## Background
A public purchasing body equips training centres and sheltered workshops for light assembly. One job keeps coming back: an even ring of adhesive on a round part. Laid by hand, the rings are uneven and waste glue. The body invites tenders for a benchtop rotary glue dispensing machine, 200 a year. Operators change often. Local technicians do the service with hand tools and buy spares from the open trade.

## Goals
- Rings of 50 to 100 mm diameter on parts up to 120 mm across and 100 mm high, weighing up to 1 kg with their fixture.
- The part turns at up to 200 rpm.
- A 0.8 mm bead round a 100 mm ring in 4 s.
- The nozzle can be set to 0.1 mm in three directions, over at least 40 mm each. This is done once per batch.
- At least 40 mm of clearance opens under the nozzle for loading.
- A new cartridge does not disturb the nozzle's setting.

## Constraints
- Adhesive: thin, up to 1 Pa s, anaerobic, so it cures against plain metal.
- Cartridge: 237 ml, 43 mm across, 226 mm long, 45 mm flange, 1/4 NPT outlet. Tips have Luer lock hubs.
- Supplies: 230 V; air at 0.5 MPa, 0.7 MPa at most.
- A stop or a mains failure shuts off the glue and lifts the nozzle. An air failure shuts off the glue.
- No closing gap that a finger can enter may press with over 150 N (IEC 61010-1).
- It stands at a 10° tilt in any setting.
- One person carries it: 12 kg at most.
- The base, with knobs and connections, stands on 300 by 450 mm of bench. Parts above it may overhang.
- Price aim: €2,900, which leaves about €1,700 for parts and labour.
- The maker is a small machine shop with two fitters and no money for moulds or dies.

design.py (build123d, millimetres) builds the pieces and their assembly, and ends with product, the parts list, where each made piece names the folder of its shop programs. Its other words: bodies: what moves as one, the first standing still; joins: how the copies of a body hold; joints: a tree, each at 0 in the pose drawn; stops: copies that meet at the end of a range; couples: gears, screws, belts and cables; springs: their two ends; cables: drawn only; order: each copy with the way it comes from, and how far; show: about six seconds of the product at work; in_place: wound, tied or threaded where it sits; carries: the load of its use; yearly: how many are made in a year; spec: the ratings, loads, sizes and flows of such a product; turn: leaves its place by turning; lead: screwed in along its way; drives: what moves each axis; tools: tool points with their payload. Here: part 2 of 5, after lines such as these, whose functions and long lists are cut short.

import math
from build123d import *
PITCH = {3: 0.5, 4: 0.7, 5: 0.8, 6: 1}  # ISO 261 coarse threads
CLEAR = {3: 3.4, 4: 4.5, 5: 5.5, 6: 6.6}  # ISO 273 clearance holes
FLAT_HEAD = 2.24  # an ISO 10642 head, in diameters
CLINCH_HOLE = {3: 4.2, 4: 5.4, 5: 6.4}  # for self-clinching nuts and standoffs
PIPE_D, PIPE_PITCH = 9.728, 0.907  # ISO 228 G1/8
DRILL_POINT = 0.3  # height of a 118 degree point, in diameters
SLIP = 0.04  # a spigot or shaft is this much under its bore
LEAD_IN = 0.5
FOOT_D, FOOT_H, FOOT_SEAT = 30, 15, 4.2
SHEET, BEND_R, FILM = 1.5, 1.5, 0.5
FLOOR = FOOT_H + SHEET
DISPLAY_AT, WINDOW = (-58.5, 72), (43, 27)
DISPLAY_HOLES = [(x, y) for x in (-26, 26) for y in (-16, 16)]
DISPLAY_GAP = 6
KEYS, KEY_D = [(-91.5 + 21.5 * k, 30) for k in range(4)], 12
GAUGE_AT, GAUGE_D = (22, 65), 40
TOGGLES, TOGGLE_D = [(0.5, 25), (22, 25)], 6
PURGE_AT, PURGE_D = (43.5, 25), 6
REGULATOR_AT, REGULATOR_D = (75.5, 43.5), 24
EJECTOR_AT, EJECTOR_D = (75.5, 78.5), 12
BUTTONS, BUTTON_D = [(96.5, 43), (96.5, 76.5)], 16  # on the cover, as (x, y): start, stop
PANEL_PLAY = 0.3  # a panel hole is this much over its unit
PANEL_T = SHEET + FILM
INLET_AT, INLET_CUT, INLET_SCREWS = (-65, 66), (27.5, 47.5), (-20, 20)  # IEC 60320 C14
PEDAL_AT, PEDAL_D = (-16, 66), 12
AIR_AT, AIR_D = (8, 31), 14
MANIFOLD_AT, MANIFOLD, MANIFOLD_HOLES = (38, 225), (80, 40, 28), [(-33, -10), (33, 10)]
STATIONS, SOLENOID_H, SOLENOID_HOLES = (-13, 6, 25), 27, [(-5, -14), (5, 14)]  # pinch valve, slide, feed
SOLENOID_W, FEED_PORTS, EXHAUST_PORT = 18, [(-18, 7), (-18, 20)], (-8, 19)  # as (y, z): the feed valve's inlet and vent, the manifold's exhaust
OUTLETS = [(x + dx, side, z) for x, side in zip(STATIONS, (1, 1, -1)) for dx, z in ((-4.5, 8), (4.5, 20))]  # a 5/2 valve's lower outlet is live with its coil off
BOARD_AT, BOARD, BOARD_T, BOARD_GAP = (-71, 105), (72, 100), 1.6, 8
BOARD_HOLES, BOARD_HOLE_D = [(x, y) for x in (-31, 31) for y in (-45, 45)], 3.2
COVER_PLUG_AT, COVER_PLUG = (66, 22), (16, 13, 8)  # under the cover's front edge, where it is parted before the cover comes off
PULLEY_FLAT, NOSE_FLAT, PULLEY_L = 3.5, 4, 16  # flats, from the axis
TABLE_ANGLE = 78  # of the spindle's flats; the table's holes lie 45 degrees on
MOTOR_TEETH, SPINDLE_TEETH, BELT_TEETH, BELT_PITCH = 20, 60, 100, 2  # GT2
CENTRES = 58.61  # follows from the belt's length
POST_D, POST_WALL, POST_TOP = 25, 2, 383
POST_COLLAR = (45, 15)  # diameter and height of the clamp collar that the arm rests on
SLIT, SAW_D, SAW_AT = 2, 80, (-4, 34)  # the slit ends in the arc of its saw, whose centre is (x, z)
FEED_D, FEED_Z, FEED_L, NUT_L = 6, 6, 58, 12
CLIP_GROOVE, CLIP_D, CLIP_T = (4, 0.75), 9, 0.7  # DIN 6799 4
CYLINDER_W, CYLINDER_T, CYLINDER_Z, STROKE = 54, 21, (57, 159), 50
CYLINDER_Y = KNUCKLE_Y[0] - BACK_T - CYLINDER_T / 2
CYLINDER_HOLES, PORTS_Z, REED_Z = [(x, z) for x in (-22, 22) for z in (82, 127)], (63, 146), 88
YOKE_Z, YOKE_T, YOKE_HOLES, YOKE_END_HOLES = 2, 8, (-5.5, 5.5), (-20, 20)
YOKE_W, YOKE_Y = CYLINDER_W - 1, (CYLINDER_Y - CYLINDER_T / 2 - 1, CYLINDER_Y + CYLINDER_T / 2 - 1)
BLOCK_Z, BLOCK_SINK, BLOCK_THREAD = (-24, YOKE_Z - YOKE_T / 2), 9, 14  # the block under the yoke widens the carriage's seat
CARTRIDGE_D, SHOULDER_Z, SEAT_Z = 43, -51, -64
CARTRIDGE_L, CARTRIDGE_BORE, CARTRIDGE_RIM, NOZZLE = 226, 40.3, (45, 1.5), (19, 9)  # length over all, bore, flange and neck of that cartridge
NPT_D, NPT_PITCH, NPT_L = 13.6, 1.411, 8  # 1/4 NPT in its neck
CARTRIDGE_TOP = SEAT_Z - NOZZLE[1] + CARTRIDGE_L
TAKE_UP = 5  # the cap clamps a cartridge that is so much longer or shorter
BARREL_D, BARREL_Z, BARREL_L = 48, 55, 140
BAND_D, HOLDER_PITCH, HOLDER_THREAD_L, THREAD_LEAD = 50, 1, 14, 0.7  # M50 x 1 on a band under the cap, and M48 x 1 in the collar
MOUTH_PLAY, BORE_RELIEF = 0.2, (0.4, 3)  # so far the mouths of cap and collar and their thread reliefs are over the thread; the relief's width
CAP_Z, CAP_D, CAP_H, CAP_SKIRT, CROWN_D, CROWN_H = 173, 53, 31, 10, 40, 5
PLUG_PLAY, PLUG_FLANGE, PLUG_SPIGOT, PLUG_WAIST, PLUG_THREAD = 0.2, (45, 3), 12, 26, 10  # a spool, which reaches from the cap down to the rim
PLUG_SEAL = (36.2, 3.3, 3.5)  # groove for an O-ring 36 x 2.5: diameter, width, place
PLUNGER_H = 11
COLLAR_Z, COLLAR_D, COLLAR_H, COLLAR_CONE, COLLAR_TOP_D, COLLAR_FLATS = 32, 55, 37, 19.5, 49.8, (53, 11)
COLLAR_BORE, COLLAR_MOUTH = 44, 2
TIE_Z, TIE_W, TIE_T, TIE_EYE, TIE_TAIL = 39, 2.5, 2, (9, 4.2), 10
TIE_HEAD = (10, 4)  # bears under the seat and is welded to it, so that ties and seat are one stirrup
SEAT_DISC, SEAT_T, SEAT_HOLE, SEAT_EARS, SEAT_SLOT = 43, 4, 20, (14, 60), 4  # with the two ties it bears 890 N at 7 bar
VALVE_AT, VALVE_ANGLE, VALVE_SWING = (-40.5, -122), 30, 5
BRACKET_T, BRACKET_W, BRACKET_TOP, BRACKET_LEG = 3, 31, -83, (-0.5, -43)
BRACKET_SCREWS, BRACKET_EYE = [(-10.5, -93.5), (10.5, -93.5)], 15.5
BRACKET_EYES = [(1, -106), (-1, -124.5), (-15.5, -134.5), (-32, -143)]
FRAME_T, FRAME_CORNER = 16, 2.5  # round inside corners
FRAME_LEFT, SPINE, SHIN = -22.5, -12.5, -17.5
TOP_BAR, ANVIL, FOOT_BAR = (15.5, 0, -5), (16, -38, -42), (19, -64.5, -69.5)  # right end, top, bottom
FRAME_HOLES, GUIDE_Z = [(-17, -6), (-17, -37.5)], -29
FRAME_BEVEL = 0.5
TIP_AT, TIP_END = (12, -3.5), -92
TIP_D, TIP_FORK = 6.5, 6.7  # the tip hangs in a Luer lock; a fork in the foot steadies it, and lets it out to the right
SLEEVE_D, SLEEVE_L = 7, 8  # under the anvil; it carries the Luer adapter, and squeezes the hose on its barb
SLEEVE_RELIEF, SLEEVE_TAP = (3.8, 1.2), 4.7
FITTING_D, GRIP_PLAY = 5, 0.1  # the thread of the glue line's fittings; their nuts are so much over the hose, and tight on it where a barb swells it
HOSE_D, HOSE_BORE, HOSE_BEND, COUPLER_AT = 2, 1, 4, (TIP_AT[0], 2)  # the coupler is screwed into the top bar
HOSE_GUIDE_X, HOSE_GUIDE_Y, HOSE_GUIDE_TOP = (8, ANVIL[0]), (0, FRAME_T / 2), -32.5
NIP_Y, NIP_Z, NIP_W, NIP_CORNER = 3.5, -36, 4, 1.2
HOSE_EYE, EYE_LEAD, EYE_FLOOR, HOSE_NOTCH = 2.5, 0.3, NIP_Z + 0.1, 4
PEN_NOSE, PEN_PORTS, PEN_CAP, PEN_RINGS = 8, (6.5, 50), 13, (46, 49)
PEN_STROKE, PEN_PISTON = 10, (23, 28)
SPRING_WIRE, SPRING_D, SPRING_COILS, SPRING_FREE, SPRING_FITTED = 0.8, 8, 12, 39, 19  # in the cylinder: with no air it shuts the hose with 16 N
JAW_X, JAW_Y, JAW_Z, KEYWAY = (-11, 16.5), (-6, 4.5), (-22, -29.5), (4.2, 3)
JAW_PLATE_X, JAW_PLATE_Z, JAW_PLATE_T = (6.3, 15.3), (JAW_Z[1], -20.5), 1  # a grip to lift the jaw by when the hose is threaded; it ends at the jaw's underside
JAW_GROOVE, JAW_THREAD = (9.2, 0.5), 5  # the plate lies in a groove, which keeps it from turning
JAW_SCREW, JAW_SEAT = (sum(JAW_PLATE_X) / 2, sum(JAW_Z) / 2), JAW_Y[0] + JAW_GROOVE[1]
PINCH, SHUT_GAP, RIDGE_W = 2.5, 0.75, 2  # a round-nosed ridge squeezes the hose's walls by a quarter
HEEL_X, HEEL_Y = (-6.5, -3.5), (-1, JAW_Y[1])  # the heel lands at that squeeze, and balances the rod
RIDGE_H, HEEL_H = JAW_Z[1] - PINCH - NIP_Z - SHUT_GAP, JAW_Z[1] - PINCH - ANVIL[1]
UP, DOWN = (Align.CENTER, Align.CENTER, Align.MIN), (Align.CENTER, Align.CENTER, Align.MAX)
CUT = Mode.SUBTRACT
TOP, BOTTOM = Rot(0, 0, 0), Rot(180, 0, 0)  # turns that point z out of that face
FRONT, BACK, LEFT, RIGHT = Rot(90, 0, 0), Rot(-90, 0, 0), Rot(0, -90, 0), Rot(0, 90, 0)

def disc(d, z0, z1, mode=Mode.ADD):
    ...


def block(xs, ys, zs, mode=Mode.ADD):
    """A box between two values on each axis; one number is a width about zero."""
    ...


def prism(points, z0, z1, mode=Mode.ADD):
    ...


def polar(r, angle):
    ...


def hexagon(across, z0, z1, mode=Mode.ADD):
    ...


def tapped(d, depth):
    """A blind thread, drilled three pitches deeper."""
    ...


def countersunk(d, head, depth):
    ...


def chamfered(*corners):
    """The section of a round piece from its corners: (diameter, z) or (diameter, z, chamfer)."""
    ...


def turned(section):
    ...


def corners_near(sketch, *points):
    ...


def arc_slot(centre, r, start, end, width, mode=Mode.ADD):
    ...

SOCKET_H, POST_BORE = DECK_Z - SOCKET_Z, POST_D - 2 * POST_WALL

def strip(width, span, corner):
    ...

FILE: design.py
CEILING = BARREL_Z + BARREL_L + TAKE_UP - CAP_Z
CAP_THREAD, CAP_MOUTH, CAP_RELIEF = (CAP_SKIRT, CEILING - BORE_RELIEF[1]), BAND_D + MOUTH_PLAY, BAND_D + BORE_RELIEF[0]
CAP_SECTION = chamfered(
    (CAP_MOUTH, 0, 0.3), (CAP_D, 0, LEAD_IN), (CAP_D, CAP_H, LEAD_IN), (CROWN_D, CAP_H, 0.3), (CROWN_D, CEILING, 0.3),
    (CAP_RELIEF, CEILING), (CAP_RELIEF, CAP_THREAD[1]), (BAND_D, CAP_THREAD[1]), (BAND_D, CAP_SKIRT), (CAP_MOUTH, CAP_SKIRT))


def make_cap():
    """A union nut: it turns round the plug."""
    with BuildPart() as cap:
        turned(CAP_SECTION)
    return cap.part


PLUG_Z, PIPE_CORE = CARTRIDGE_TOP - PLUG_SPIGOT, 8.8
PLUG_L, PLUG_D, PLUG_NECK = CAP_Z + CAP_H + CROWN_H - PLUG_Z, CARTRIDGE_BORE - PLUG_PLAY, CAP_Z + CEILING - PLUG_Z
SEAL_SPAN, WAIST_SPAN = (PLUG_SEAL[2], PLUG_SEAL[2] + PLUG_SEAL[1]), (PLUG_SPIGOT + PLUG_FLANGE[1], PLUG_NECK - PLUG_FLANGE[1])
PLUG_SECTION = chamfered(
    (PIPE_CORE, 0), (PLUG_D, 0, 1), (PLUG_D, SEAL_SPAN[0]), (PLUG_SEAL[0], SEAL_SPAN[0]), (PLUG_SEAL[0], SEAL_SPAN[1]), (PLUG_D, SEAL_SPAN[1]),
    (PLUG_D, PLUG_SPIGOT), (PLUG_FLANGE[0], PLUG_SPIGOT, 0.3), (PLUG_FLANGE[0], WAIST_SPAN[0]), (PLUG_WAIST, WAIST_SPAN[0]), (PLUG_WAIST, WAIST_SPAN[1]), (PLUG_FLANGE[0], WAIST_SPAN[1]),
    (PLUG_FLANGE[0], PLUG_NECK, 0.3), (CROWN_D - PLUG_PLAY, PLUG_NECK), (CROWN_D - PLUG_PLAY, PLUG_L, 2),
    (PIPE_D, PLUG_L), (PIPE_D, PLUG_L - PLUG_THREAD), (PIPE_CORE, PLUG_L - PLUG_THREAD))


def make_cap_plug():
    with BuildPart() as plug:
        turned(PLUG_SECTION)
    return plug.part


LEDGE = BARREL_Z - COLLAR_Z
COLLAR_THREAD, COLLAR_LEAD, COLLAR_RELIEF = (LEDGE + BORE_RELIEF[1], COLLAR_H - COLLAR_MOUTH), BARREL_D + MOUTH_PLAY, BARREL_D + BORE_RELIEF[0]
COLLAR_SECTION = chamfered(
    (COLLAR_BORE, 0, LEAD_IN), (COLLAR_D, 0, 1), (COLLAR_D, COLLAR_CONE), (COLLAR_TOP_D, COLLAR_H), (COLLAR_LEAD, COLLAR_H), (COLLAR_LEAD, COLLAR_THREAD[1]), (BARREL_D, COLLAR_THREAD[1]),
    (BARREL_D, COLLAR_THREAD[0]), (COLLAR_RELIEF, COLLAR_THREAD[0]), (COLLAR_RELIEF, LEDGE), (COLLAR_BORE, LEDGE))


def make_collar():
    with BuildPart() as collar:
        turned(COLLAR_SECTION)
        for side in (-1, 1):  # spanner flats
            block((side * COLLAR_FLATS[0] / 2, side * COLLAR_D), COLLAR_D, (0, COLLAR_FLATS[1]), CUT)
        with Locations(Pos(0, 0, TIE_Z - COLLAR_Z) * FRONT):
            Cylinder(4 / 2, COLLAR_D, mode=CUT)
    return collar.part


TIE_L = TIE_Z - SEAT_Z + SEAT_T  # from the eye's middle to the head


def make_tie_strap():
    with BuildPart() as tie:
        with BuildSketch() as flat:
            add(strip(TIE_W, (-TIE_L - TIE_HEAD[1] / 2, TIE_TAIL), 1))
            add(strip(TIE_HEAD[0], (-TIE_L - TIE_HEAD[1], -TIE_L), 0.5))
            Circle(TIE_EYE[0] / 2)
            fillet(corners_near(flat, *[(side * TIE_W / 2, -TIE_L) for side in (-1, 1)]), 0.7)
            fillet(corners_near(flat, *[(side * TIE_W / 2, end * TIE_EYE[0] / 2) for side in (-1, 1) for end in (-1, 1)]), 2)
            Circle(TIE_EYE[1] / 2, mode=CUT)
        extrude(amount=TIE_T)
    return tie.part


def make_cartridge_seat():
    with BuildPart() as seat:
        with BuildSketch() as flat:
            Circle(SEAT_DISC / 2)
            RectangleRounded(*SEAT_EARS, 1)
            fillet(corners_near(flat, *[(side * SEAT_EARS[0] / 2, end * SEAT_DISC / 2) for side in (-1, 1) for end in (-1, 1)]), 6)
            Circle(SEAT_HOLE / 2, mode=CUT)
            with Locations(*[(0, end * SEAT_EARS[1] / 2) for end in (-1, 1)]):
                RectangleRounded(SEAT_SLOT, SEAT_EARS[1] - COLLAR_D + PANEL_PLAY, 0.5, mode=CUT)
        extrude(amount=SEAT_T)
    return seat.part


# ---------------------------------------------------------------- pinch valve
HOSE_Z, EYE_Z = EYE_FLOOR + HOSE_D / 2, EYE_FLOOR + HOSE_EYE / 2


def on_bracket(x, z):
    """A point of the valve's frame in the bracket's plane."""
    return tuple(Vector(VALVE_AT) + Vector(x, z).rotate(Axis.Z, VALVE_ANGLE))[:2]


def make_curved_bracket():
    def elbow(x, z):  # where an edge of the slanted leg meets an upright edge
        start = on_bracket(0, z)
        return x, start[1] + (x - start[0]) * math.tan(math.radians(VALVE_ANGLE))

    inner, outer = elbow(-BRACKET_W / 2, BRACKET_LEG[0]), elbow(BRACKET_W / 2, BRACKET_LEG[1])
    ends = [(BRACKET_W / 2, BRACKET_TOP), (-BRACKET_W / 2, BRACKET_TOP), *[on_bracket(FRAME_LEFT, z) for z in BRACKET_LEG]]
    reach = BRACKET_SCREWS[1][0] - BRACKET_SCREWS[0][0]
    swing = VALVE_SWING - math.degrees((CLEAR[4] - 4) / 2 / reach)
    with BuildPart() as bracket:
        with BuildSketch() as flat:
            Polygon(*ends[:2], inner, *ends[2:], outer, align=None)
            fillet(corners_near(flat, inner, outer), 8)
            fillet(corners_near(flat, *ends), 1.5)
            with Locations(*BRACKET_EYES):
                Circle(BRACKET_EYE / 2, mode=CUT)
            SlotCenterPoint(on_bracket(TIP_AT[0], JAW_Z[1]), on_bracket(TIP_AT[0], HOSE_Z), HOSE_NOTCH, mode=CUT)
            with Locations(BRACKET_SCREWS[0], *[on_bracket(*at) for at in FRAME_HOLES]):
                Circle(CLEAR[4] / 2, mode=CUT)
            arc_slot(BRACKET_SCREWS[0], reach, -swing, swing, CLEAR[4], CUT)  # sets the needle's angle
        extrude(amount=BRACKET_T)
    return bracket.part


def frame_outline():
    inside = [(SPINE, TOP_BAR[2]), (SPINE, ANVIL[1]), (SHIN, ANVIL[2]), (SHIN, FOOT_BAR[1])]
    ends = [[(x, low), (x, high)] for x, high, low in (FOOT_BAR, ANVIL, TOP_BAR)]
    with BuildSketch() as outline:
        Polygon((FRAME_LEFT, 0), (FRAME_LEFT, FOOT_BAR[2]), *ends[0], inside[3], inside[2], *ends[1], inside[1], inside[0], *ends[2], align=None)
        fillet(corners_near(outline, *inside), FRAME_CORNER)
    return outline.sketch


def guided_outline():
    """The frame's outline behind its middle, where the hose's guide stands on the anvil."""
    with BuildSketch() as outline:
        add(frame_outline())
        with Locations((HOSE_GUIDE_X[0], ANVIL[1])):
            Rectangle(HOSE_GUIDE_X[1] - HOSE_GUIDE_X[0], HOSE_GUIDE_TOP - ANVIL[1], align=(Align.MIN, Align.MIN))
        fillet(corners_near(outline, (HOSE_GUIDE_X[0], ANVIL[1])), FRAME_CORNER)
    return outline.sketch


def nip_outline():
    """The gap in the guide that the ridge enters, drawn as (y, z)."""
    with BuildSketch() as nip:
        with Locations((NIP_Y, 0)):
            add(strip(NIP_W, (NIP_Z, JAW_Z[1]), NIP_CORNER))
    return nip.sketch


def tip_fork():
    with BuildSketch() as fork:
        SlotCenterPoint((FOOT_BAR[0], TIP_AT[1]), TIP_AT, TIP_FORK)
    return fork.sketch


def make_valve_frame():
    with BuildPart() as frame:
        extrude(Plane.XZ * frame_outline(), FRAME_T / 2, both=True)
        chamfer(frame.faces().sort_by(Axis.Y)[0].edges(), FRAME_BEVEL)
        extrude(Plane.XZ.offset(-HOSE_GUIDE_Y[0]) * guided_outline(), HOSE_GUIDE_Y[1] - HOSE_GUIDE_Y[0], dir=(0, 1, 0))
        extrude(Plane.YZ.offset(HOSE_GUIDE_X[0]) * nip_outline(), FRAME_T, dir=(1, 0, 0), mode=CUT)
        with Locations(*[Pos(TIP_AT[0], y, EYE_Z) * turn for y, turn in zip(HOSE_GUIDE_Y, (FRONT, BACK))]):
            countersunk(HOSE_EYE, HOSE_EYE + 2 * EYE_LEAD, FRAME_T / 2)
        disc(PEN_NOSE + 0.2, *TOP_BAR[1:], CUT)
        for at, bar in ((COUPLER_AT, TOP_BAR), (TIP_AT, ANVIL)):
            with Locations(at):
                disc(FITTING_D, *bar[1:], CUT)
        extrude(Plane.XY.offset(FOOT_BAR[2]) * tip_fork(), FOOT_BAR[1] - FOOT_BAR[2], mode=CUT)
        with Locations(*[Pos(x, 0, z) * FRONT for x, z in FRAME_HOLES]):
            Cylinder(4 / 2, FRAME_T, mode=CUT)
        with Locations(Pos(FRAME_LEFT, 0, GUIDE_Z) * RIGHT):
            disc(4, 0, SPINE - FRAME_LEFT, CUT)
    return frame.part


def jaw_keyway():
    with BuildSketch() as keyway:
        with Locations((JAW_X[0], 0)):
            SlotOverall(2 * KEYWAY[1] + 2, KEYWAY[0])
    return keyway.sketch


RIDGE_X = (HOSE_GUIDE_X[0], JAW_X[1])


def make_pinch_block():
    with BuildPart() as jaw:
        block(JAW_X, JAW_Y, JAW_Z)
        with BuildSketch(Plane.YZ.offset(RIDGE_X[0])):
            with Locations((NIP_Y, JAW_Z[1])):
                SlotOverall(2 * RIDGE_H, RIDGE_W, rotation=90)
        extrude(amount=RIDGE_X[1] - RIDGE_X[0])
        block(HEEL_X, HEEL_Y, (JAW_Z[1], JAW_Z[1] - HEEL_H))
        extrude(Plane.XY.offset(JAW_Z[0]) * jaw_keyway(), JAW_Z[1] - JAW_Z[0], mode=CUT)
        disc(4, *JAW_Z, CUT)
        with Locations((JAW_SCREW[0], 0, 0)):
            block(JAW_GROOVE[0], (JAW_Y[0], JAW_SEAT), JAW_Z, CUT)
        with Locations(Pos(JAW_SCREW[0], JAW_SEAT, JAW_SCREW[1]) * FRONT):
            tapped(3, JAW_THREAD)
    return jaw.part


def make_jaw_plate():
    with BuildPart() as plate:
        with BuildSketch():
            with Locations((JAW_SCREW[0], 0)):
                add(strip(JAW_PLATE_X[1] - JAW_PLATE_X[0], JAW_PLATE_Z, 0.5))
            with Locations(JAW_SCREW):
                Circle(CLEAR[3] / 2, mode=CUT)
        extrude(amount=JAW_PLATE_T)
    return plate.part


STUB_L, SLEEVE_BORE, SLEEVE_CORE = ANVIL[1] - ANVIL[2], HOSE_D + GRIP_PLAY, FITTING_D - PITCH[FITTING_D]
SLEEVE_DRILL = SLEEVE_TAP + 1.5 * PITCH[FITTING_D] - SLEEVE_L
SLEEVE_SECTION = chamfered(
    (FITTING_D, -SLEEVE_L), (SLEEVE_D, -SLEEVE_L, 0.3), (SLEEVE_D, 0, 0.3), (SLEEVE_RELIEF[0], 0), SLEEVE_RELIEF, (FITTING_D, SLEEVE_RELIEF[1]), (FITTING_D, STUB_L, LEAD_IN),
    (SLEEVE_BORE, STUB_L, LEAD_IN), (SLEEVE_BORE, SLEEVE_DRILL + (SLEEVE_CORE - SLEEVE_BORE) * DRILL_POINT), (SLEEVE_CORE, SLEEVE_DRILL),
    (SLEEVE_CORE, SLEEVE_TAP - SLEEVE_L), (FITTING_D, SLEEVE_TAP - SLEEVE_L))


def make_tip_sleeve():
    """Stands on its shoulder."""
    with BuildPart() as sleeve:
        turned(SLEEVE_SECTION)
    return sleeve.part


# ---------------------------------------------------------------- standard parts
def make_screw(standard, d, length):
    """ISO4762 cap, ISO7380 button head, ISO10642 countersunk or ISO4026 set screw."""
    tip = [(0, -length), (d, -length, 0.6 * PITCH[d])]
    cap = {3: 5.5, 4: 7, 5: 8.5, 6: 10}[d]
    head, key = {
        "ISO4762": ([(d, 0), (cap, 0), (cap, d, 0.1 * d), (0, d)], 0.8 * d),
        "ISO7380": ([(d, 0), (1.9 * d, 0), (1.9 * d, 0.1 * d), (1.6 * d, 0.33 * d), (0.9 * d, 0.55 * d), (0, 0.55 * d)], 0.62 * d),
        "ISO10642": ([(d, -0.62 * d), (FLAT_HEAD * d, 0), (0, 0)], 0.62 * d),
        "ISO4026": ([(d, 0), (0, 0)], 0.5 * d)}[standard]
    with BuildPart() as screw:
        turned(chamfered(*tip, *head))
        hexagon(key, head[-1][1], head[-1][1] - 0.45 * d, CUT)
    return screw.part


def make_ring(bore, outside, height):
    """A washer, a bearing ring or a clinch standoff."""
    with BuildPart() as ring:
        disc(outside, 0, height)
        Hole(bore / 2)
    return ring.part


def make_nut(d, across, height):
    with BuildPart() as nut:
        hexagon(across, 0, height)
        Hole(d / 2)
    return nut.part


def make_clinch_nut(d):
    with BuildPart() as nut:
        disc({3: 6.3, 4: 7.9, 5: 8.7}[d], 0, 1.5 if d == 3 else 2)
        disc(CLINCH_HOLE[d], 0, -0.9)
        Hole(d / 2)
    return nut.part


def make_pin(d, length):
    with BuildPart() as pin:
        turned(chamfered((0, 0), (d, 0, 0.1 * d), (d, length, 0.1 * d), (0, length)))
    return pin.part


def make_o_ring(bore, cord):
    with BuildPart() as ring:
        Torus((bore + cord) / 2, cord / 2)
    return ring.part


def make_circlip(inner, outer, lug, thickness):
    """lug is the radius that the two plier lugs reach."""
    middle = (inner + outer) / 4
    with BuildPart() as clip:
        disc(outer, 0, thickness)
        disc(inner, 0, thickness, CUT)
        block(9, (-middle, -lug), (0, thickness))
        block(3, (0, -outer), (0, thickness), CUT)
        with Locations(*[(x, -(middle + lug) / 2) for x in (-3, 3)]):
            Hole(0.6)
    return clip.part


def make_e_clip():
    """Its mouth lies toward x."""
    with BuildPart() as clip:
        disc(CLIP_D, 0, CLIP_T)
        disc(CLIP_GROOVE[0], 0, CLIP_T, CUT)
        block((0, CLIP_D), CLIP_GROOVE[0] - 0.6, (0, CLIP_T), CUT)
    return clip.part


def make_foot(sole, height=FOOT_H, seat=FOOT_SEAT):
    with BuildPart() as foot:
        turned(chamfered((5.3, 0), (FOOT_D, 0), (sole, -height, 1.5), (11, -height), (11, -seat), (5.3, -seat)))
    return foot.part


def make_post_bush():
    """Guards the hoses from the post's edge; its ribs grip the bore."""
    with BuildPart() as bush:
        ribs = [corner for z in (-7, -4) for corner in ((POST_BORE - 0.4, z), (POST_BORE + 0.8, z + 2), (POST_BORE - 0.4, z + 2))]
        turned(chamfered((18.6, -7), *ribs, (POST_BORE - 0.4, 0), (POST_D - 0.4, 0), (POST_D - 0.4, 1, 0.4), (18.6, 1, 0.8)))
    return bush.part


def make_post_collar():
    """A one-piece clamp collar, drawn closed on the post by its own M6 screw."""
    d, height = POST_COLLAR
    with BuildPart() as collar:
        turned(chamfered((POST_D - SLIP, 0, LEAD_IN), (d, 0, LEAD_IN), (d, height, LEAD_IN), (POST_D - SLIP, height, LEAD_IN)))
        block((0, d), SLIT, (0, height), CUT)
        with Locations(Pos((POST_D + d) / 4, 0, height / 2) * FRONT):
            disc(11, 6, d, CUT)
            disc(6, -6, 6)
            disc(10, 6, 12)
            hexagon(5, 12, 9, CUT)
    return collar.part


def make_ring_terminal():
    with BuildPart() as terminal:
        disc(8, 0, 0.75)
        block((0, 8), 2.8, (0, 0.75))
        with Locations(Pos(7, 0, 2.15) * RIGHT):
            disc(4.3, 0, 10)
            disc(2.2, 2, 10, CUT)
        Hole(2.15)
    return terminal.part


def make_wing_screw():
    with BuildPart() as screw:
        disc(5, 0, -35)
        turned(chamfered((0, 0), (11, 0), (9, 7, 1.5), (0, 7)))
        with Locations(Plane.YZ.location):
            prism([(-4, 1), (4, 1), (10, 7), (9.5, 12), (6, 12), (2, 6), (-2, 6), (-6, 12), (-9.5, 12), (-10, 7)], -1.2, 1.2)
    return screw.part


def make_trim_knob():
    with BuildPart() as knob:
        turned(chamfered((FEED_D, 0), (16, 0), (16, 6), (26, 6, 1), (26, 18, 1.5), (0, 18), (0, 15), (FEED_D, 15)))
        with PolarLocations(13.6, 20):
            disc(2.4, 6, 18, CUT)
        with Locations(Pos(0, 0, 3) * RIGHT):
            disc(4, 0, 8, CUT)
    return knob.part


def make_guide_knob():
    with BuildPart() as knob:
        turned(chamfered((0, 0), (12, 0), (12, 4), (27, 4, 1), (27, 11.5, 1.5), (0, 11.5)))
        with PolarLocations(15, 7):
            disc(7.5, 4, 12, CUT)
        disc(4, 0, -14)
    return knob.part


# ---------------------------------------------------------------- bought drive parts
def pitch_radius(teeth):
    return teeth * BELT_PITCH / (2 * math.pi)


def make_pulley(teeth, bore, hub, flange, screw):
    tips = pitch_radius(teeth) - 0.254
    with BuildPart() as pulley:
        with BuildSketch(Plane.XY.offset(8)):
            Circle(tips)
            with PolarLocations(tips, teeth):
                Polygon((0.3, 0.7), (-0.75, 0.45), (-0.75, -0.45), (0.3, -0.7), align=None, mode=CUT)
        extrude(amount=7)
        disc(hub, 0, 7)
        disc(flange, 7, 8)
        disc(flange, 15, PULLEY_L)
        Hole(bore / 2)
        with Locations(Pos(0, 0, 3.5) * RIGHT):
            disc(screw, 0, hub / 2, CUT)
    return pulley.part


BIG_R, SMALL_R = pitch_radius(SPINDLE_TEETH), pitch_radius(MOTOR_TEETH)
BELT_LEAN = math.asin((BIG_R - SMALL_R) / CENTRES)
BELT_RUN = CENTRES * math.cos(BELT_LEAN)


def on_belt(s, h):
    """The point s along the belt, clockwise from where it leaves the spindle's pulley, and h outside the pitch line."""
    half = BELT_RUN + SMALL_R * (math.pi / 2 - BELT_LEAN)
    if s > half:
        x, y = on_belt(2 * half - s, h)
        return x, -y
    if 0 <= s <= BELT_RUN:
        return (BIG_R + h) * math.sin(BELT_LEAN) + s * math.cos(BELT_LEAN), (BIG_R + h) * math.cos(BELT_LEAN) - s * math.sin(BELT_LEAN)
    centre, r, past = (0, BIG_R, s) if s < 0 else (CENTRES, SMALL_R, s - BELT_RUN)
    x, y = polar(r + h, 90 - math.degrees(BELT_LEAN + past / r))
    return centre + x, y


FIRST_TOOTH = BIG_R * (math.radians(90 - TABLE_ANGLE) - BELT_LEAN) % BELT_PITCH  # so that the teeth lie in the spindle pulley's grooves
MOTOR_ANGLE = 90 - math.degrees(BELT_LEAN + (FIRST_TOOTH - BELT_RUN) % BELT_PITCH / SMALL_R)


def make_belt():
    tooth = [(-0.6, -0.26), (-0.3, -0.93), (0.3, -0.93), (0.6, -0.26)]
    wrap = SMALL_R * (math.pi - 2 * BELT_LEAN)
    a, b, c, d, e, f = (on_belt(s, 0.38) for s in (0, BELT_RUN, BELT_RUN + wrap / 2, BELT_RUN + wrap, 2 * BELT_RUN + wrap, -BIG_R * (math.pi / 2 + BELT_LEAN)))
    with BuildPart() as belt:
        with BuildSketch():
            with BuildLine():
                Line(a, b)
                ThreePointArc(b, c, d)
                Line(d, e)
                ThreePointArc(e, f, a)
            make_face()
        extrude(amount=3, both=True)
        prism([on_belt(FIRST_TOOTH + k * BELT_PITCH + s, h) for k in range(BELT_TEETH) for s, h in tooth], -3, 3, CUT)
    return belt.part


def make_slide_cylinder():
    low, high = CYLINDER_Z
    with BuildPart() as body:
        block(CYLINDER_W, CYLINDER_T, CYLINDER_Z)
        chamfer(body.edges().filter_by(Axis.Z), 1)
        with Locations((-12, 0), (12, 0)):
            disc(8.1, low, low + 30, CUT)
            disc(16, low + 30, low + 40 + STROKE, CUT)
        with Locations(*[Pos(x, CYLINDER_T / 2, z) * BACK for x, z in CYLINDER_HOLES]):
            disc(4, 0, -8, CUT)
        with Locations(*[Pos(-CYLINDER_W / 2, 0, z) * LEFT for z in PORTS_Z]):
            disc(5, 0, -5, CUT)
        with Locations(Pos(CYLINDER_W / 2, 0, REED_Z + 5) * RIGHT):
            disc(3, 0, -5, CUT)
    return body.part


def make_slide_rods():
    with BuildPart() as rods:
        block(YOKE_W, tuple(y - CYLINDER_Y for y in YOKE_Y), (YOKE_Z - YOKE_T / 2, YOKE_Z + YOKE_T / 2))
        with Locations((-12, 0), (12, 0)):
            disc(8, YOKE_Z, CYLINDER_Z[0] + 30)
            disc(15.9, CYLINDER_Z[0] + 30, CYLINDER_Z[0] + 40)
        with Locations(*[Pos(x, -CYLINDER_T / 2 - 1, YOKE_Z) * FRONT for x in YOKE_HOLES]):
            disc(4, 0, -10, CUT)
        with Locations(*[(x, 0, BLOCK_Z[1]) for x in YOKE_END_HOLES]):
            disc(4, 0, YOKE_T, CUT)
    return rods.part


ROD_END, SPRING_TOP = JAW_Z[0] - 6, PEN_PISTON[1] + SPRING_FITTED


def make_pen_cylinder():
    with BuildPart() as body:
        block(PEN_CAP, PEN_CAP, (0, 13))
        block(PEN_CAP, PEN_CAP, (44, 58))
        chamfer(body.edges().filter_by(Axis.Z), 2)
        disc(11, 13, 44)
        disc(PEN_NOSE, 0, -9)
        for z in PEN_RINGS:  # where the rear cap is crimped
            add(make_ring(PEN_CAP + 0.4, 2 * PEN_CAP, 0.6).moved(Pos(0, 0, z)), mode=CUT)
        disc(4.1, -9, PEN_PISTON[0], CUT)
        disc(10, PEN_PISTON[0] - PEN_STROKE, PEN_PISTON[1], CUT)
        disc(SPRING_D + 0.6, PEN_PISTON[1], SPRING_TOP, CUT)
        with Locations(*[Pos(-PEN_CAP / 2, 0, z) * LEFT for z in PEN_PORTS]):
            disc(5, 0, -4, CUT)
    return body.part


def make_pen_rod():
    with BuildPart() as rod:
        disc(4, ROD_END, PEN_PISTON[0])
        disc(9.9, *PEN_PISTON)
    return rod.part


# ---------------------------------------------------------------- bought air and glue parts
CAP_FITTING_H = 12


def make_cap_fitting():
    with BuildPart() as fitting:
        hexagon(13, 0, 3)
        turned([(4.5, -6), (PIPE_D, -6), (PIPE_D, 0), (11.5, 0), (11.5, 8), (8, 8), (8, 7), (9.2, 7), (9.2, 4), (6.2, 4), (6.2, -2), (4.5, -2)])
        disc(6.2, 0, 4, CUT)
    return fitting.part


def make_release_collar():
    with BuildPart() as collar:
        turned(chamfered((6.2, 6), (9, 6), (9, 7), (7.9, 7), (7.9, 9), (12.5, 9), (12.5, CAP_FITTING_H, 0.8), (6.2, CAP_FITTING_H)))
    return collar.part


ELBOW_H, ELBOW_REACH, THROTTLE_H, THROTTLE_REACH = 8.5, 17, 6.5, 23
ELBOW_SEAM, ELBOW_PIP = 12, 7.5  # from the mouth: where the socket meets the body, and the dimple in its sides


def make_elbow(height, reach, needle=False):
    """An M5 banjo elbow for 4 mm tube, which leaves along x."""
    with BuildPart() as elbow:
        disc(5, 0, -3.5)
        hexagon(8, 0, 2)
        disc(9, 2, height + 4.5)
        with Locations(Pos(0, 0, height) * RIGHT):
            disc(8.6, 0, reach - 2.5)
            disc(6, reach - 2.5, reach - 1.2)
            disc(8, reach - 1.2, reach)
            disc(4.2, reach - 9, reach, CUT)
            disc(2, 0, reach, CUT)
            add(make_ring(7.8, 10, 0.8).moved(Pos(0, 0, reach - ELBOW_SEAM)), mode=CUT)
        with Locations(*[Pos(reach - ELBOW_PIP, 0, height) * turn for turn in (FRONT, BACK)]):
            disc(1.5, 3.8, 5, CUT)
        disc(2, -3.5, height + 1, CUT)
        if needle:
            disc(3, height + 1, height + 4.5, CUT)
    return elbow.part


BIG_ELBOW_H, BIG_ELBOW_REACH = 14, 21


def make_big_elbow():
    """A G1/8 elbow for 6 mm tube, which leaves along x."""
    with BuildPart() as elbow:
        disc(PIPE_D, 0, -6)
        hexagon(13, 0, 5)
        turned(chamfered((0, 5), (12.8, 5), (12.8, BIG_ELBOW_H + 6.4, 2), (0, BIG_ELBOW_H + 6.4)))
        with Locations(Pos(0, 0, BIG_ELBOW_H) * RIGHT):
            disc(12, 0, BIG_ELBOW_REACH - 2.5)
            disc(8, BIG_ELBOW_REACH - 2.5, BIG_ELBOW_REACH - 1.4)
            disc(10, BIG_ELBOW_REACH - 1.4, BIG_ELBOW_REACH)
            disc(6.2, 4, BIG_ELBOW_REACH, CUT)
            disc(4, 0, BIG_ELBOW_REACH, CUT)
        disc(4.2, -6, BIG_ELBOW_H + 2.5, CUT)
    return elbow.part


REDUCER_H, REDUCER_L = 17, 24

def make_reducer():
    """An elbow whose body holds the reducing valve and its return check; its screw is locked by a nut."""
    with BuildPart() as reducer:
        hexagon(10, 0, 4)
        turned(chamfered((0, 4), (12, 4, LEAD_IN), (12, REDUCER_L, LEAD_IN), (0, REDUCER_L)))
        hexagon(8, REDUCER_L, REDUCER_L + 2.5)
        disc(5, REDUCER_L, REDUCER_L + 7)
        add(make_elbow(REDUCER_H, ELBOW_REACH))
        with Locations(Pos(0, 0, REDUCER_H) * RIGHT):
            disc(2, 0, ELBOW_REACH, CUT)
        disc(2, 0, REDUCER_H + 1, CUT)
    return reducer.part


def make_throttle_needle():
    with BuildPart() as needle:
        hexagon(8, 0, 2.5)
        disc(3, -3, 7)
        hexagon(7, 4, 5.5)
        turned(chamfered((0, 7), (6.5, 7, 0.5), (6.5, 11, 0.5), (0, 11)))
    return needle.part


def make_reed_switch():
    with BuildPart() as switch:
        block((-9, 8), 7, (0, 5))
        with Locations((-5, 0)):
            Hole(CLEAR[3] / 2)
    return switch.part


def make_manifold():
    w, d, h = MANIFOLD
    with BuildPart() as manifold:
        Box(w, d, h, align=UP)
        with Locations(*[Pos(x, side * d / 2, z) * (BACK if side > 0 else FRONT) for x, side, z in OUTLETS]):
            disc(5, 0, -6, CUT)
        with Locations(Pos(AIR_AT[0] - MANIFOLD_AT[0], d / 2, AIR_AT[1] - FLOOR) * BACK, Pos(-w / 2, *EXHAUST_PORT) * LEFT):
            disc(PIPE_D, 0, -8, CUT)
        with Locations(*MANIFOLD_HOLES):
            disc(4, 0, 8, CUT)
        with Locations(*[(x + dx, y, h) for x in STATIONS for dx, y in SOLENOID_HOLES]):
            disc(3, 0, -5, CUT)
    return manifold.part


def make_solenoid_valve():
    with BuildPart() as valve:
        block(SOLENOID_W, 56, (0, SOLENOID_H))
        chamfer(valve.edges().filter_by(Axis.Y), 1)
        with Locations(*SOLENOID_HOLES):
            Hole(CLEAR[3] / 2)
            disc(6, SOLENOID_H - 1, SOLENOID_H, CUT)
    return valve.part


FEED_INLETS = [Pos(SOLENOID_W / 2, *at) * RIGHT for at in FEED_PORTS]


def make_feed_valve():
    """Its ports are in its own body; it takes no air from the manifold."""
    with BuildPart() as valve:
        add(make_solenoid_valve())
        disc(PIPE_D, SOLENOID_H, SOLENOID_H - 8, CUT)
        with Locations(*FEED_INLETS):
            disc(5, 0, -5, CUT)
    return valve.part


def make_solenoid_coil():
    with BuildPart() as coil:
        block(17.5, (-38, -60), (2, SOLENOID_H - 2))
        chamfer(coil.edges().filter_by(Axis.Y), 1)
        block(17, (-28, -38), (1, SOLENOID_H - 1))
        block(9, (-60, -65), (15, 22))  # two-pin plug
    return coil.part


def make_silencer():
    """Its stem plugs into a bulkhead union."""
    with BuildPart() as silencer:
        turned(chamfered((4, -2), (6, -2, 0.3), (6, 13), (12, 13, 1), (12, 34, 1), (0, 34), (0, 30), (4, 30)))
    return silencer.part


def make_safety_valve():
    with BuildPart() as valve:
        disc(PIPE_D, 0, -6)
        hexagon(13, 0, 6)
        turned(chamfered((0, 6), (11, 6), (11, 20, 1), (0, 20)))
        disc(4, -6, 10, CUT)
        with Locations(Pos(0, 0, 9) * FRONT):
            Cylinder(1.5, 12, mode=CUT)
    return valve.part


def make_air_inlet():
    with BuildPart() as union:
        hexagon(17, 0, 4)
        disc(12, 4, 10)
        disc(AIR_D, 0, -18)
        disc(5.95, 10, -2, CUT)  # collet and seal
        disc(6.2, -8, -18, CUT)
        Hole(2.2)
    return union.part


def push_in_port(tube, z):
    """A socket moulded on the back of a panel unit."""
    disc(tube + 3.5, z, z - 8)
    disc(tube + 0.2, z, z - 8, CUT)


REGULATOR_BACK, REGULATOR_PORTS = -36, {"in": (0, -7), "out": (6.5, 6), "gauge": (-6.5, 6)}
RELIEF_PORT = Pos(-14, 0, -24) * LEFT  # the regulator's second gauge port
EJECTOR_BACK, EJECTOR_PORTS = -28, {"air": (-9.5, 0), "vacuum": (-1, 0), "exhaust": (8.5, 0)}
GAUGE_BACK = -26


def make_regulator():
    with BuildPart() as regulator:
        block(28, 28, (-PANEL_T, REGULATOR_BACK))
        fillet(regulator.edges().filter_by(Axis.Z), 4)
        turned(chamfered((0, -PANEL_T), (REGULATOR_D, -PANEL_T), (REGULATOR_D, 8), (22.5, 8), (21, 28, 1.5), (15, 28), (15, 27.3), (13.5, 27.3), (13.5, 28), (0, 28)))
        with PolarLocations(11.6, 12):
            disc(2, 12, 28, CUT)
        with Locations(*REGULATOR_PORTS.values()):
            push_in_port(4, REGULATOR_BACK)
        with Locations(RELIEF_PORT):
            disc(PIPE_D, 0, -8, CUT)
    return regulator.part


def make_ring_nut(d, outside, height):
    with BuildPart() as nut:
        turned(chamfered((d, 0), (outside, 0), (outside, height, 1), (d, height)))
        with PolarLocations(outside / 2 + 0.6, 12):
            disc(3, 1.5, height, CUT)
    return nut.part


def make_ejector():
    with BuildPart() as ejector:
        block(28, 16, (-PANEL_T, EJECTOR_BACK))
        turned(chamfered((0, -PANEL_T), (EJECTOR_D, -PANEL_T), (EJECTOR_D, 9, 0.5), (6, 9), (6, 11), (9, 11), (9, 22, 0.8), (0, 22)))
        with PolarLocations(4.7, 14):  # the adjuster's flutes
            disc(1, 12.5, 22, CUT)
        for name, at in EJECTOR_PORTS.items():
            with Locations(at):
                push_in_port(6 if name == "exhaust" else 4, EJECTOR_BACK)
    return ejector.part


def make_ejector_nut():
    with BuildPart() as nut:
        turned(chamfered((0, 0), (19, 0), (19, 2, 0.8), (0, 2)))
        hexagon(14, 2, 5.5)
        Hole(EJECTOR_D / 2)
    return nut.part


def make_gauge_case():
    with BuildPart() as case:
        turned(chamfered((0, GAUGE_BACK), (GAUGE_D, GAUGE_BACK, 1), (GAUGE_D, 0), (49, 0), (49, 2), (46, 4.5), (43, 5.5), (39, 5.5), (39, 4.5), (41, 4.5), (41, 3.5),
                         (39, 3.5), (39, 1.5), (41, 1.5), (41, 0.5), (1, 0.5), (1, -3), (0, -3)))
        push_in_port(4, GAUGE_BACK)
    return case.part


def make_gauge_dial():
    with BuildPart() as dial:
        disc(41, 0.5, 1.5)
        Hole(1)
        with PolarLocations(16.5, 51, -45, 270, endpoint=True):
            block(2, 0.25, (1.2, 1.5), CUT)
        with PolarLocations(15.5, 11, -45, 270, endpoint=True):
            block(4, 0.5, (1.2, 1.5), CUT)
        with Locations((-3.5, -11), (3.5, -11)):  # the heads of the dial's two screws
            disc(3, 1.5, 2.2)
            block(3, 0.5, (1.8, 2.2), CUT)
    return dial.part


def make_gauge_pointer():
    with BuildPart() as pointer:
        disc(1, -3, 2)
        disc(4.5, 2, 3)
        with Locations(Rot(0, 0, 225)):
            prism([(-9, -1.2), (17, -0.3), (17, 0.3), (-9, 1.2)], 2.3, 2.8)
    return pointer.part


def make_gauge_glass():
    with BuildPart() as glass:
        disc(41, 3.5, 4.5)
    return glass.part


PLUNGER_Z, NOZZLE_END = PLUG_Z - PLUNGER_H, SEAT_Z - NOZZLE[1]
BORE_END, NECK_ROOT = SHOULDER_Z + 2, SEAT_Z + 2
CARTRIDGE_CONE = [(CARTRIDGE_D - 1.5, SHOULDER_Z), (NOZZLE[0], NECK_ROOT)]
FEED_STROKE = PLUNGER_Z - BORE_END


def make_cartridge():
    with BuildPart() as tube:
        rim = CARTRIDGE_TOP - CARTRIDGE_RIM[1]
        turned(chamfered((CARTRIDGE_BORE, CARTRIDGE_TOP), (CARTRIDGE_RIM[0], CARTRIDGE_TOP), (CARTRIDGE_RIM[0], rim), (CARTRIDGE_D, rim), (CARTRIDGE_D, SHOULDER_Z), *CARTRIDGE_CONE,
                         (NOZZLE[0], NOZZLE_END, LEAD_IN), (NPT_D, NOZZLE_END), (NPT_D, NECK_ROOT), (CARTRIDGE_BORE - 4, SHOULDER_Z), (CARTRIDGE_BORE, BORE_END)))
    return tube.part


def make_cartridge_shoulder():
    """The cup that the cartridge stands in."""
    with BuildPart() as shoulder:
        turned(chamfered((CARTRIDGE_D, SHOULDER_Z), (CARTRIDGE_D, SEAT_Z, 4), (NOZZLE[0], SEAT_Z), *CARTRIDGE_CONE[::-1]))
    return shoulder.part


def make_cartridge_plunger():
    with BuildPart() as plunger:
        disc(CARTRIDGE_BORE - 0.06, PLUNGER_Z, PLUG_Z)
        disc(CARTRIDGE_BORE - 5, PLUNGER_Z + 3, PLUG_Z, CUT)
    return plunger.part


FEED_HOSE, FEED_HOSE_BORE, PASSAGE = 3, 2, 1.5  # the fittings' bore
SPIGOT_L, BARB_L, BARB_CONE, HOSE_NUT_L, HOSE_NUT_GAP = 4, 4, 2, 8, 0.5
OUTLET_Z, OUTLET_HEX, COUPLER_HEX = NOZZLE_END - 5.5, (16, 9), (7, 2.5)


def hose_spigot(bore, thread=SPIGOT_L, barb=BARB_L):
    """The end of a fitting, from z = 0: a thread for its nut, and a barb for a hose of that bore."""
    disc(FITTING_D, 0, thread)
    disc(bore + 0.1, thread, thread + barb - BARB_CONE)
    with Locations((0, 0, thread + barb - BARB_CONE)):
        Cone(bore / 2 + 0.2, bore / 2 + 0.05, BARB_CONE, align=UP)
    disc(PASSAGE, 0, thread - 0.5, CUT)
    disc(min(PASSAGE, bore - 0.2), 0, thread + barb, CUT)


def make_hose_nut(hose):
    """Squeezes the hose on the barb's crest."""
    with BuildPart() as nut:
        turned(chamfered((FITTING_D, 0), (7, 0), (7, 5), (5, HOSE_NUT_L), (hose + GRIP_PLAY, HOSE_NUT_L), (hose + GRIP_PLAY, SPIGOT_L + 0.5), (FITTING_D, SPIGOT_L)))
        with PolarLocations(3.8, 10):
            disc(1, 0, 5.5, CUT)
    return nut.part


OUTLET_PORT = Pos(0, -OUTLET_HEX[0] / 2, OUTLET_Z) * FRONT


def make_outlet_elbow():
    with BuildPart() as elbow:
        hexagon(OUTLET_HEX[0], OUTLET_Z - OUTLET_HEX[1] / 2, OUTLET_Z + OUTLET_HEX[1] / 2)
        disc(NPT_D, OUTLET_Z, NOZZLE_END + NPT_L)
        disc(6, OUTLET_Z - 1.5, NOZZLE_END + NPT_L, CUT)
        with Locations(OUTLET_PORT):
            hose_spigot(FEED_HOSE_BORE)
            disc(PASSAGE, 0, -OUTLET_HEX[0] / 2, CUT)
    return elbow.part


COUPLER_PORTS = [Pos(0, 0, COUPLER_HEX[1]), Pos(0, 0, TOP_BAR[2]) * BOTTOM]  # for the feed hose and the pinch hose


def make_coupler():
    with BuildPart() as coupler:
        hexagon(COUPLER_HEX[0], 0, COUPLER_HEX[1])
        disc(PASSAGE, 0, COUPLER_HEX[1], CUT)
        with Locations(COUPLER_PORTS[0]):
            hose_spigot(FEED_HOSE_BORE)
        with Locations(BOTTOM):
            hose_spigot(HOSE_BORE, SPIGOT_L - TOP_BAR[2])
    return coupler.part


LUER_MOUTH, LUER_TAPER, LUER_L, LUER_IN, LUER_OUT = 4.29, 0.06, 7.5, 5.4, 2.1  # ISO 80369-7: the cone's length, how far it enters, and how far it stands out of the collar
LOCK_COLLAR, LOCK_D, LOCK_CREST, LOCK_LEAD, LOCK_RIB = (9.6, 6.5), 8, 7, 5, 1  # its collar, with a thread of two starts
LUGS = (7.8, 2.5, 0.7)  # on the hub: across, wide, thick
ADAPTER_Z, ADAPTER_THREAD, ADAPTER_BARB = ANVIL[2] - SLEEVE_L, 3.5, 5.5
LOCK_END = ADAPTER_Z - LOCK_COLLAR[1]
LUER_END = LOCK_END - LUER_OUT
HUB_TOP, LUG_REST = LUER_END + LUER_IN, 0.66  # a lug rests on the thread whose middle is so far below it
HOSE_LOOP = [(COUPLER_AT[1], -16), (FRAME_T / 2 + HOSE_BEND, -27), (FRAME_T / 2 + HOSE_BEND, HOSE_Z), (TIP_AT[1], HOSE_Z)]  # its corners, as (y, z)


def luer(z):
    """The cone's width at z."""
    return LUER_MOUTH + (z - HUB_TOP) * LUER_TAPER, z


def make_pinch_hose():
    corners = [(TIP_AT[0], y, z) for y, z in ((COUPLER_AT[1], TOP_BAR[2] - SPIGOT_L), *HOSE_LOOP, (TIP_AT[1], ADAPTER_Z + ADAPTER_THREAD))]
    with BuildPart() as hose:
        with BuildLine() as path:
            FilletPolyline(*corners, radius=HOSE_BEND)
        with BuildSketch(Plane(corners[0])):
            Circle(HOSE_D / 2)
            Circle(HOSE_BORE / 2, mode=CUT)
        sweep(path=path.wire())
    return hose.part


def make_luer_adapter():
    with BuildPart() as adapter:
        turned([(PASSAGE, ADAPTER_Z), (LOCK_COLLAR[0], ADAPTER_Z), (LOCK_COLLAR[0], LOCK_END), (LOCK_D, LOCK_END), (LOCK_D, LUER_END + LUER_L),
                luer(LUER_END + LUER_L), luer(LUER_END), (PASSAGE, LUER_END)])
        low = LOCK_END + LOCK_RIB / 2 + 0.1
        start = 360 * (low - (HUB_TOP - LUGS[2] - LUG_REST)) / LOCK_LEAD
        section = [(LOCK_D / 2 + 0.1, 0, -LOCK_RIB / 2), (LOCK_D / 2 + 0.1, 0, LOCK_RIB / 2), (LOCK_CREST / 2, 0, LOCK_RIB / 5), (LOCK_CREST / 2, 0, -LOCK_RIB / 5)]
        rib = Solid.sweep(Face(Wire.make_polygon(section)), Edge.make_helix(LOCK_LEAD, 0.8 * LOCK_LEAD, LOCK_D / 2), is_frenet=True)
        with Locations(*[Pos(0, 0, low) * Rot(0, 0, start + turn) for turn in (0, 180)]):
            add(rib)
        with Locations((0, 0, ADAPTER_Z)):
            hose_spigot(HOSE_BORE, ADAPTER_THREAD, ADAPTER_BARB)
    return adapter.part


def make_tip():
    """A tapered tip with a Luer lock hub (ISO 80369-7)."""
    with BuildPart() as tip:
        turned([luer(HUB_TOP), (LUGS[0], HUB_TOP), (LUGS[0], HUB_TOP - LUGS[2]), (TIP_D, HUB_TOP - LUGS[2]), (TIP_D, FOOT_BAR[2] + 2), (2.6, -80), (1.3, -80), (1.3, -75),
                (0.9, -75), luer(HUB_TOP - LUER_L)])
        with BuildSketch(Plane.XY.offset(HUB_TOP)):
            Circle(LOCK_D / 2)
            Circle(TIP_D / 2, mode=CUT)
            Rectangle(2 * LOCK_D, LUGS[1], mode=CUT)
        extrude(amount=-LUGS[2], mode=CUT)
    return tip.part


def make_needle():
    with BuildPart() as needle:
        disc(1.3, -75, TIP_END)  # 18 gauge
        Hole(0.45)
    return needle.part


# ---------------------------------------------------------------- bought electric parts
def solder_tags(z):
    with Locations(*[(x, 0) for x in TAGS]):
        block(0.8, 2.5, (z, z - TAG_L))


KEY_BACK, TOGGLE_BACK, BUTTON_BACK, PEDAL_BACK, TAG_L, TAGS = -18, -12, -28, -8, 5, (-1.5, 1.5)


def make_key():
    with BuildPart() as key:
        block(14, 14, (0, 3))
        chamfer(key.edges().group_by(Axis.Z)[-1], 0.6)
        disc(KEY_D, 0, -12)
        disc(KEY_D - 2, -12, KEY_BACK)
        solder_tags(KEY_BACK)
    return key.part


def make_key_cap():
    with BuildPart() as cap:
        block(10, 10, (3, 8))
        chamfer(cap.edges().group_by(Axis.Z)[-1], 0.5)
    return cap.part


def make_toggle():
    with BuildPart() as toggle:
        block(8, 13, (-PANEL_T, TOGGLE_BACK))
        disc(TOGGLE_D, -PANEL_T, 6)
        with Locations(Pos(0, 0, 4) * Rot(10, 0, 0)):
            turned(chamfered((0, 0), (2.2, 0), (3, 10, 0.7), (0, 10)))
        solder_tags(TOGGLE_BACK)
    return toggle.part


def make_purge_button():
    with BuildPart() as button:
        disc(9.5, -PANEL_T, TOGGLE_BACK)
        disc(PURGE_D, -PANEL_T, 5)
        solder_tags(TOGGLE_BACK)
    return button.part


def make_purge_cap():
    with BuildPart() as cap:
        turned(chamfered((0, 5), (5.8, 5), (5.8, 10, 1), (0, 10)))
    return cap.part


def make_cover_button():
    with BuildPart() as button:
        block(27, 21, (0, 8))
        chamfer(button.edges().filter_by(Axis.Z), 1)
        disc(BUTTON_D, 0, -14)
        disc(BUTTON_D - 2, -14, BUTTON_BACK)
        solder_tags(BUTTON_BACK)
    return button.part


def make_button_cap():
    with BuildPart() as cap:
        block(22, 16, (8, 12))
        chamfer(cap.edges().group_by(Axis.Z)[-1], 0.8)
    return cap.part


def make_cover_socket():
    """Its leads come from +x, and the plug from -x."""
    length, width, height = COVER_PLUG
    with BuildPart() as socket:
        block((0, length), width, (0, -height))
        block((0, length / 2), width - 2, (-1, 1 - height), CUT)
        block((0, length / 2), 1, (-1, -2))  # key
    return socket.part


def make_cover_plug():
    length, width, height = COVER_PLUG
    with BuildPart() as plug:
        block((-length / 2, length / 2), width - 2.2, (-1.1, 1.1 - height))
        block(length, 1.2, (-1, -2.1), CUT)
    return plug.part


DISPLAY_BACK = -FILM - DISPLAY_GAP - BOARD_T


def make_display():
    with BuildPart() as display:
        block(60, 40, (DISPLAY_BACK + BOARD_T, DISPLAY_BACK))
        block(46, 30, (DISPLAY_BACK + BOARD_T, -PANEL_T - 0.2))
        block(WINDOW[0] - 2, WINDOW[1] - 2, (-PANEL_T - 0.2, -PANEL_T - 0.6), CUT)  # its glass lies in a frame, behind the wall
        block(22, 6, (DISPLAY_BACK, DISPLAY_BACK - 7))  # eight-pin socket
        with Locations(*DISPLAY_HOLES):
            Hole(BOARD_HOLE_D / 2)
    return display.part


def make_pedal_socket():
    with BuildPart() as socket:
        disc(15, -SHEET, -SHEET - 2)
        disc(PEDAL_D, PEDAL_BACK, 8)
        disc(9.6, 0, 8, CUT)
        with Locations((-2.7, 0), (2.7, 0)):
            disc(1, 0, 6)
        solder_tags(PEDAL_BACK)
    return socket.part


INLET_TABS, INLET_BACK = {"live": (4, 17), "neutral": (-4, 17), "earth": (0, -12)}, -32


def make_mains_inlet():
    with BuildPart() as inlet:
        block(50, 52, (0, 3))
        chamfer(inlet.edges().filter_by(Axis.Z), 9)
        block(INLET_CUT[0] - 0.6, INLET_CUT[1] - 0.6, (0, INLET_BACK + 8))
        with Locations((0, -13.5)):
            prism([(-12.3, -8.3), (12.3, -8.3), (12.3, 3.3), (7.3, 8.3), (-7.3, 8.3), (-12.3, 3.3)], 3, -13.5, CUT)
            with Locations((-7, -2), (7, -2), (0, 2)):
                block(2, 4, (-13.5, 1.5))
        block(23, 7, (3, 4))  # fuse drawer
        block(18, (8, 20), (3, 6))  # rocker
        with Locations(*INLET_TABS.values()):
            block(0.8, 4.8, (INLET_BACK + 8, INLET_BACK))
        with Locations(*[(x, 0) for x in INLET_SCREWS]):
            Hole(CLEAR[3] / 2)
    return inlet.part


# ---------------------------------------------------------------- catalogue units
STEPPER_NEMA_S = 42.3  # side of the square flange
STEPPER_NEMA_L = 40  # body length behind the flange's face
STEPPER_NEMA_P = 31  # pitch of the four screw holes
STEPPER_NEMA_HOLE = 3  # screw hole: thread's diameter (NEMA 8 to 17, tapped) or through hole (23, 34)
STEPPER_NEMA_DEEP = 4.5  # depth of the screw hole
STEPPER_NEMA_PILOT = 22  # centring boss's diameter
STEPPER_NEMA_PH = 2  # centring boss's height
STEPPER_NEMA_D = 5  # shaft diameter
STEPPER_NEMA_SL = 24  # shaft's length from the flange's face
STEPPER_NEMA_FLAT = 4.5  # from the flat, or the keyway's floor, to the shaft's far side; equal to D if round
STEPPER_NEMA_CUT = 5  # width of the flat or keyway
STEPPER_NEMA_CL = 15  # length of the flat or keyway from the shaft's end
STEPPER_NEMA_FRONT = 8  # front end cap's thickness
STEPPER_NEMA_REAR = 9  # rear end cap's thickness
STEPPER_NEMA_CH = 4.5  # chamfer of the four corners
STEPPER_NEMA_HEAD = 0  # room cut in the corners for screw heads, radius; 0 if the holes are tapped
STEPPER_NEMA_WIRE = 1.2  # lead's outer diameter


def stepper_nema_helper(top, tall):
    """A length of the body behind the flange, with room for the screw heads."""
    with BuildPart() as block:
        with Locations((0, 0, top - tall / 2)):
            Box(STEPPER_NEMA_S, STEPPER_NEMA_S, tall)
        chamfer(block.edges().filter_by(Axis.Z), STEPPER_NEMA_CH)
        if STEPPER_NEMA_HEAD:
            for a in (45, 135, 225, 315):
                with Locations(Location((0, 0, 0), (0, 0, a)) * Location((STEPPER_NEMA_P * 0.7071, 0, top - tall / 2))):
                    Cylinder(STEPPER_NEMA_HEAD, tall, mode=Mode.SUBTRACT)
                    Box(STEPPER_NEMA_S, 2 * STEPPER_NEMA_HEAD, tall, align=(Align.MIN, Align.CENTER, Align.CENTER), mode=Mode.SUBTRACT)
    return block.part


def make_stepper_nema_caps():
    with BuildPart() as caps:
        with Locations((0, 0, -STEPPER_NEMA_FRONT / 2)):
            Box(STEPPER_NEMA_S, STEPPER_NEMA_S, STEPPER_NEMA_FRONT)
        chamfer(caps.edges().filter_by(Axis.Z), STEPPER_NEMA_CH)
        with Locations((0, 0, STEPPER_NEMA_PH / 2)):
            Cylinder(STEPPER_NEMA_PILOT / 2, STEPPER_NEMA_PH)
        with Locations((0, 0, STEPPER_NEMA_PH)):
            Hole(STEPPER_NEMA_D / 2 + 0.1, STEPPER_NEMA_PH + STEPPER_NEMA_FRONT - 1)
            CounterBoreHole(STEPPER_NEMA_D / 2 + 0.1, STEPPER_NEMA_D * 0.9, 0.6, STEPPER_NEMA_PH + 1)  # shallow recess in front of the bearing
        with Locations(*[(x, y, 0) for x in (-STEPPER_NEMA_P / 2, STEPPER_NEMA_P / 2) for y in (-STEPPER_NEMA_P / 2, STEPPER_NEMA_P / 2)]):
            Hole(STEPPER_NEMA_HOLE / 2, STEPPER_NEMA_DEEP)
        add(stepper_nema_helper(STEPPER_NEMA_REAR - STEPPER_NEMA_L, STEPPER_NEMA_REAR))
        with Locations((0, -STEPPER_NEMA_S / 2, STEPPER_NEMA_REAR * 0.6 - STEPPER_NEMA_L)):
            Box(4 * STEPPER_NEMA_WIRE + 1.5, 4, STEPPER_NEMA_WIRE + 1.5, mode=Mode.SUBTRACT)  # where the leads come out
        if not STEPPER_NEMA_HEAD:
            with Locations(*[(x, y, -STEPPER_NEMA_L + 0.6) for x in (-STEPPER_NEMA_P / 2, STEPPER_NEMA_P / 2) for y in (-STEPPER_NEMA_P / 2, STEPPER_NEMA_P / 2)]):
                Cylinder((STEPPER_NEMA_S - STEPPER_NEMA_P) / 4, 1.2, mode=Mode.SUBTRACT)  # the case screws' heads lie in these
    return caps.part


def make_stepper_nema_stator():
    return stepper_nema_helper(-STEPPER_NEMA_FRONT, STEPPER_NEMA_L - STEPPER_NEMA_FRONT - STEPPER_NEMA_REAR)


def make_stepper_nema_shaft():
    low = 1.2 - STEPPER_NEMA_FRONT
    with BuildPart() as shaft:
        with Locations((0, 0, (STEPPER_NEMA_SL + low) / 2)):
            Cylinder(STEPPER_NEMA_D / 2, STEPPER_NEMA_SL - low)
        chamfer(shaft.edges().group_by(Axis.Z)[-1], 0.06 * STEPPER_NEMA_D)
        if STEPPER_NEMA_FLAT < STEPPER_NEMA_D:
            with Locations((0, STEPPER_NEMA_FLAT - STEPPER_NEMA_D / 2, STEPPER_NEMA_SL - STEPPER_NEMA_CL / 2)):
                Box(STEPPER_NEMA_CUT, STEPPER_NEMA_D, STEPPER_NEMA_CL, align=(Align.CENTER, Align.MIN, Align.CENTER), mode=Mode.SUBTRACT)
    return shaft.part


def make_stepper_nema_leads():
    with BuildPart() as leads:
        with Locations(*[Location((k * STEPPER_NEMA_WIRE * 1.05, -STEPPER_NEMA_S / 2 - 5, STEPPER_NEMA_REAR * 0.6 - STEPPER_NEMA_L), (90, 0, 0)) for k in (-1.5, -0.5, 0.5, 1.5)]):
            Cylinder(STEPPER_NEMA_WIRE / 2, 14)
    return leads.part


SUPPLY_L = 99  # length
SUPPLY_W = 82  # width
SUPPLY_H = 30  # height
SUPPLY_HOLES = [[-37.0, -31.0], [-37.0, 31.0], [37.0, -31.0], [37.0, 31.0]]  # threaded holes in the base, x and y
SUPPLY_THREAD = 3  # their thread
SUPPLY_SCREW_IN = 2  # how deep a screw may enter the base
SUPPLY_ENDS = 5  # screw terminals
SUPPLY_PITCH = 9.5  # terminals, centre to centre
SUPPLY_STEP = 17  # length of the terminals' end
SUPPLY_VENTS = [8, 8]  # ventilation holes along and across
SUPPLY_VENT_X = -8.5  # middle of the ventilation holes
SUPPLY_FAN = []  # fan diameter; none if it cools by itself
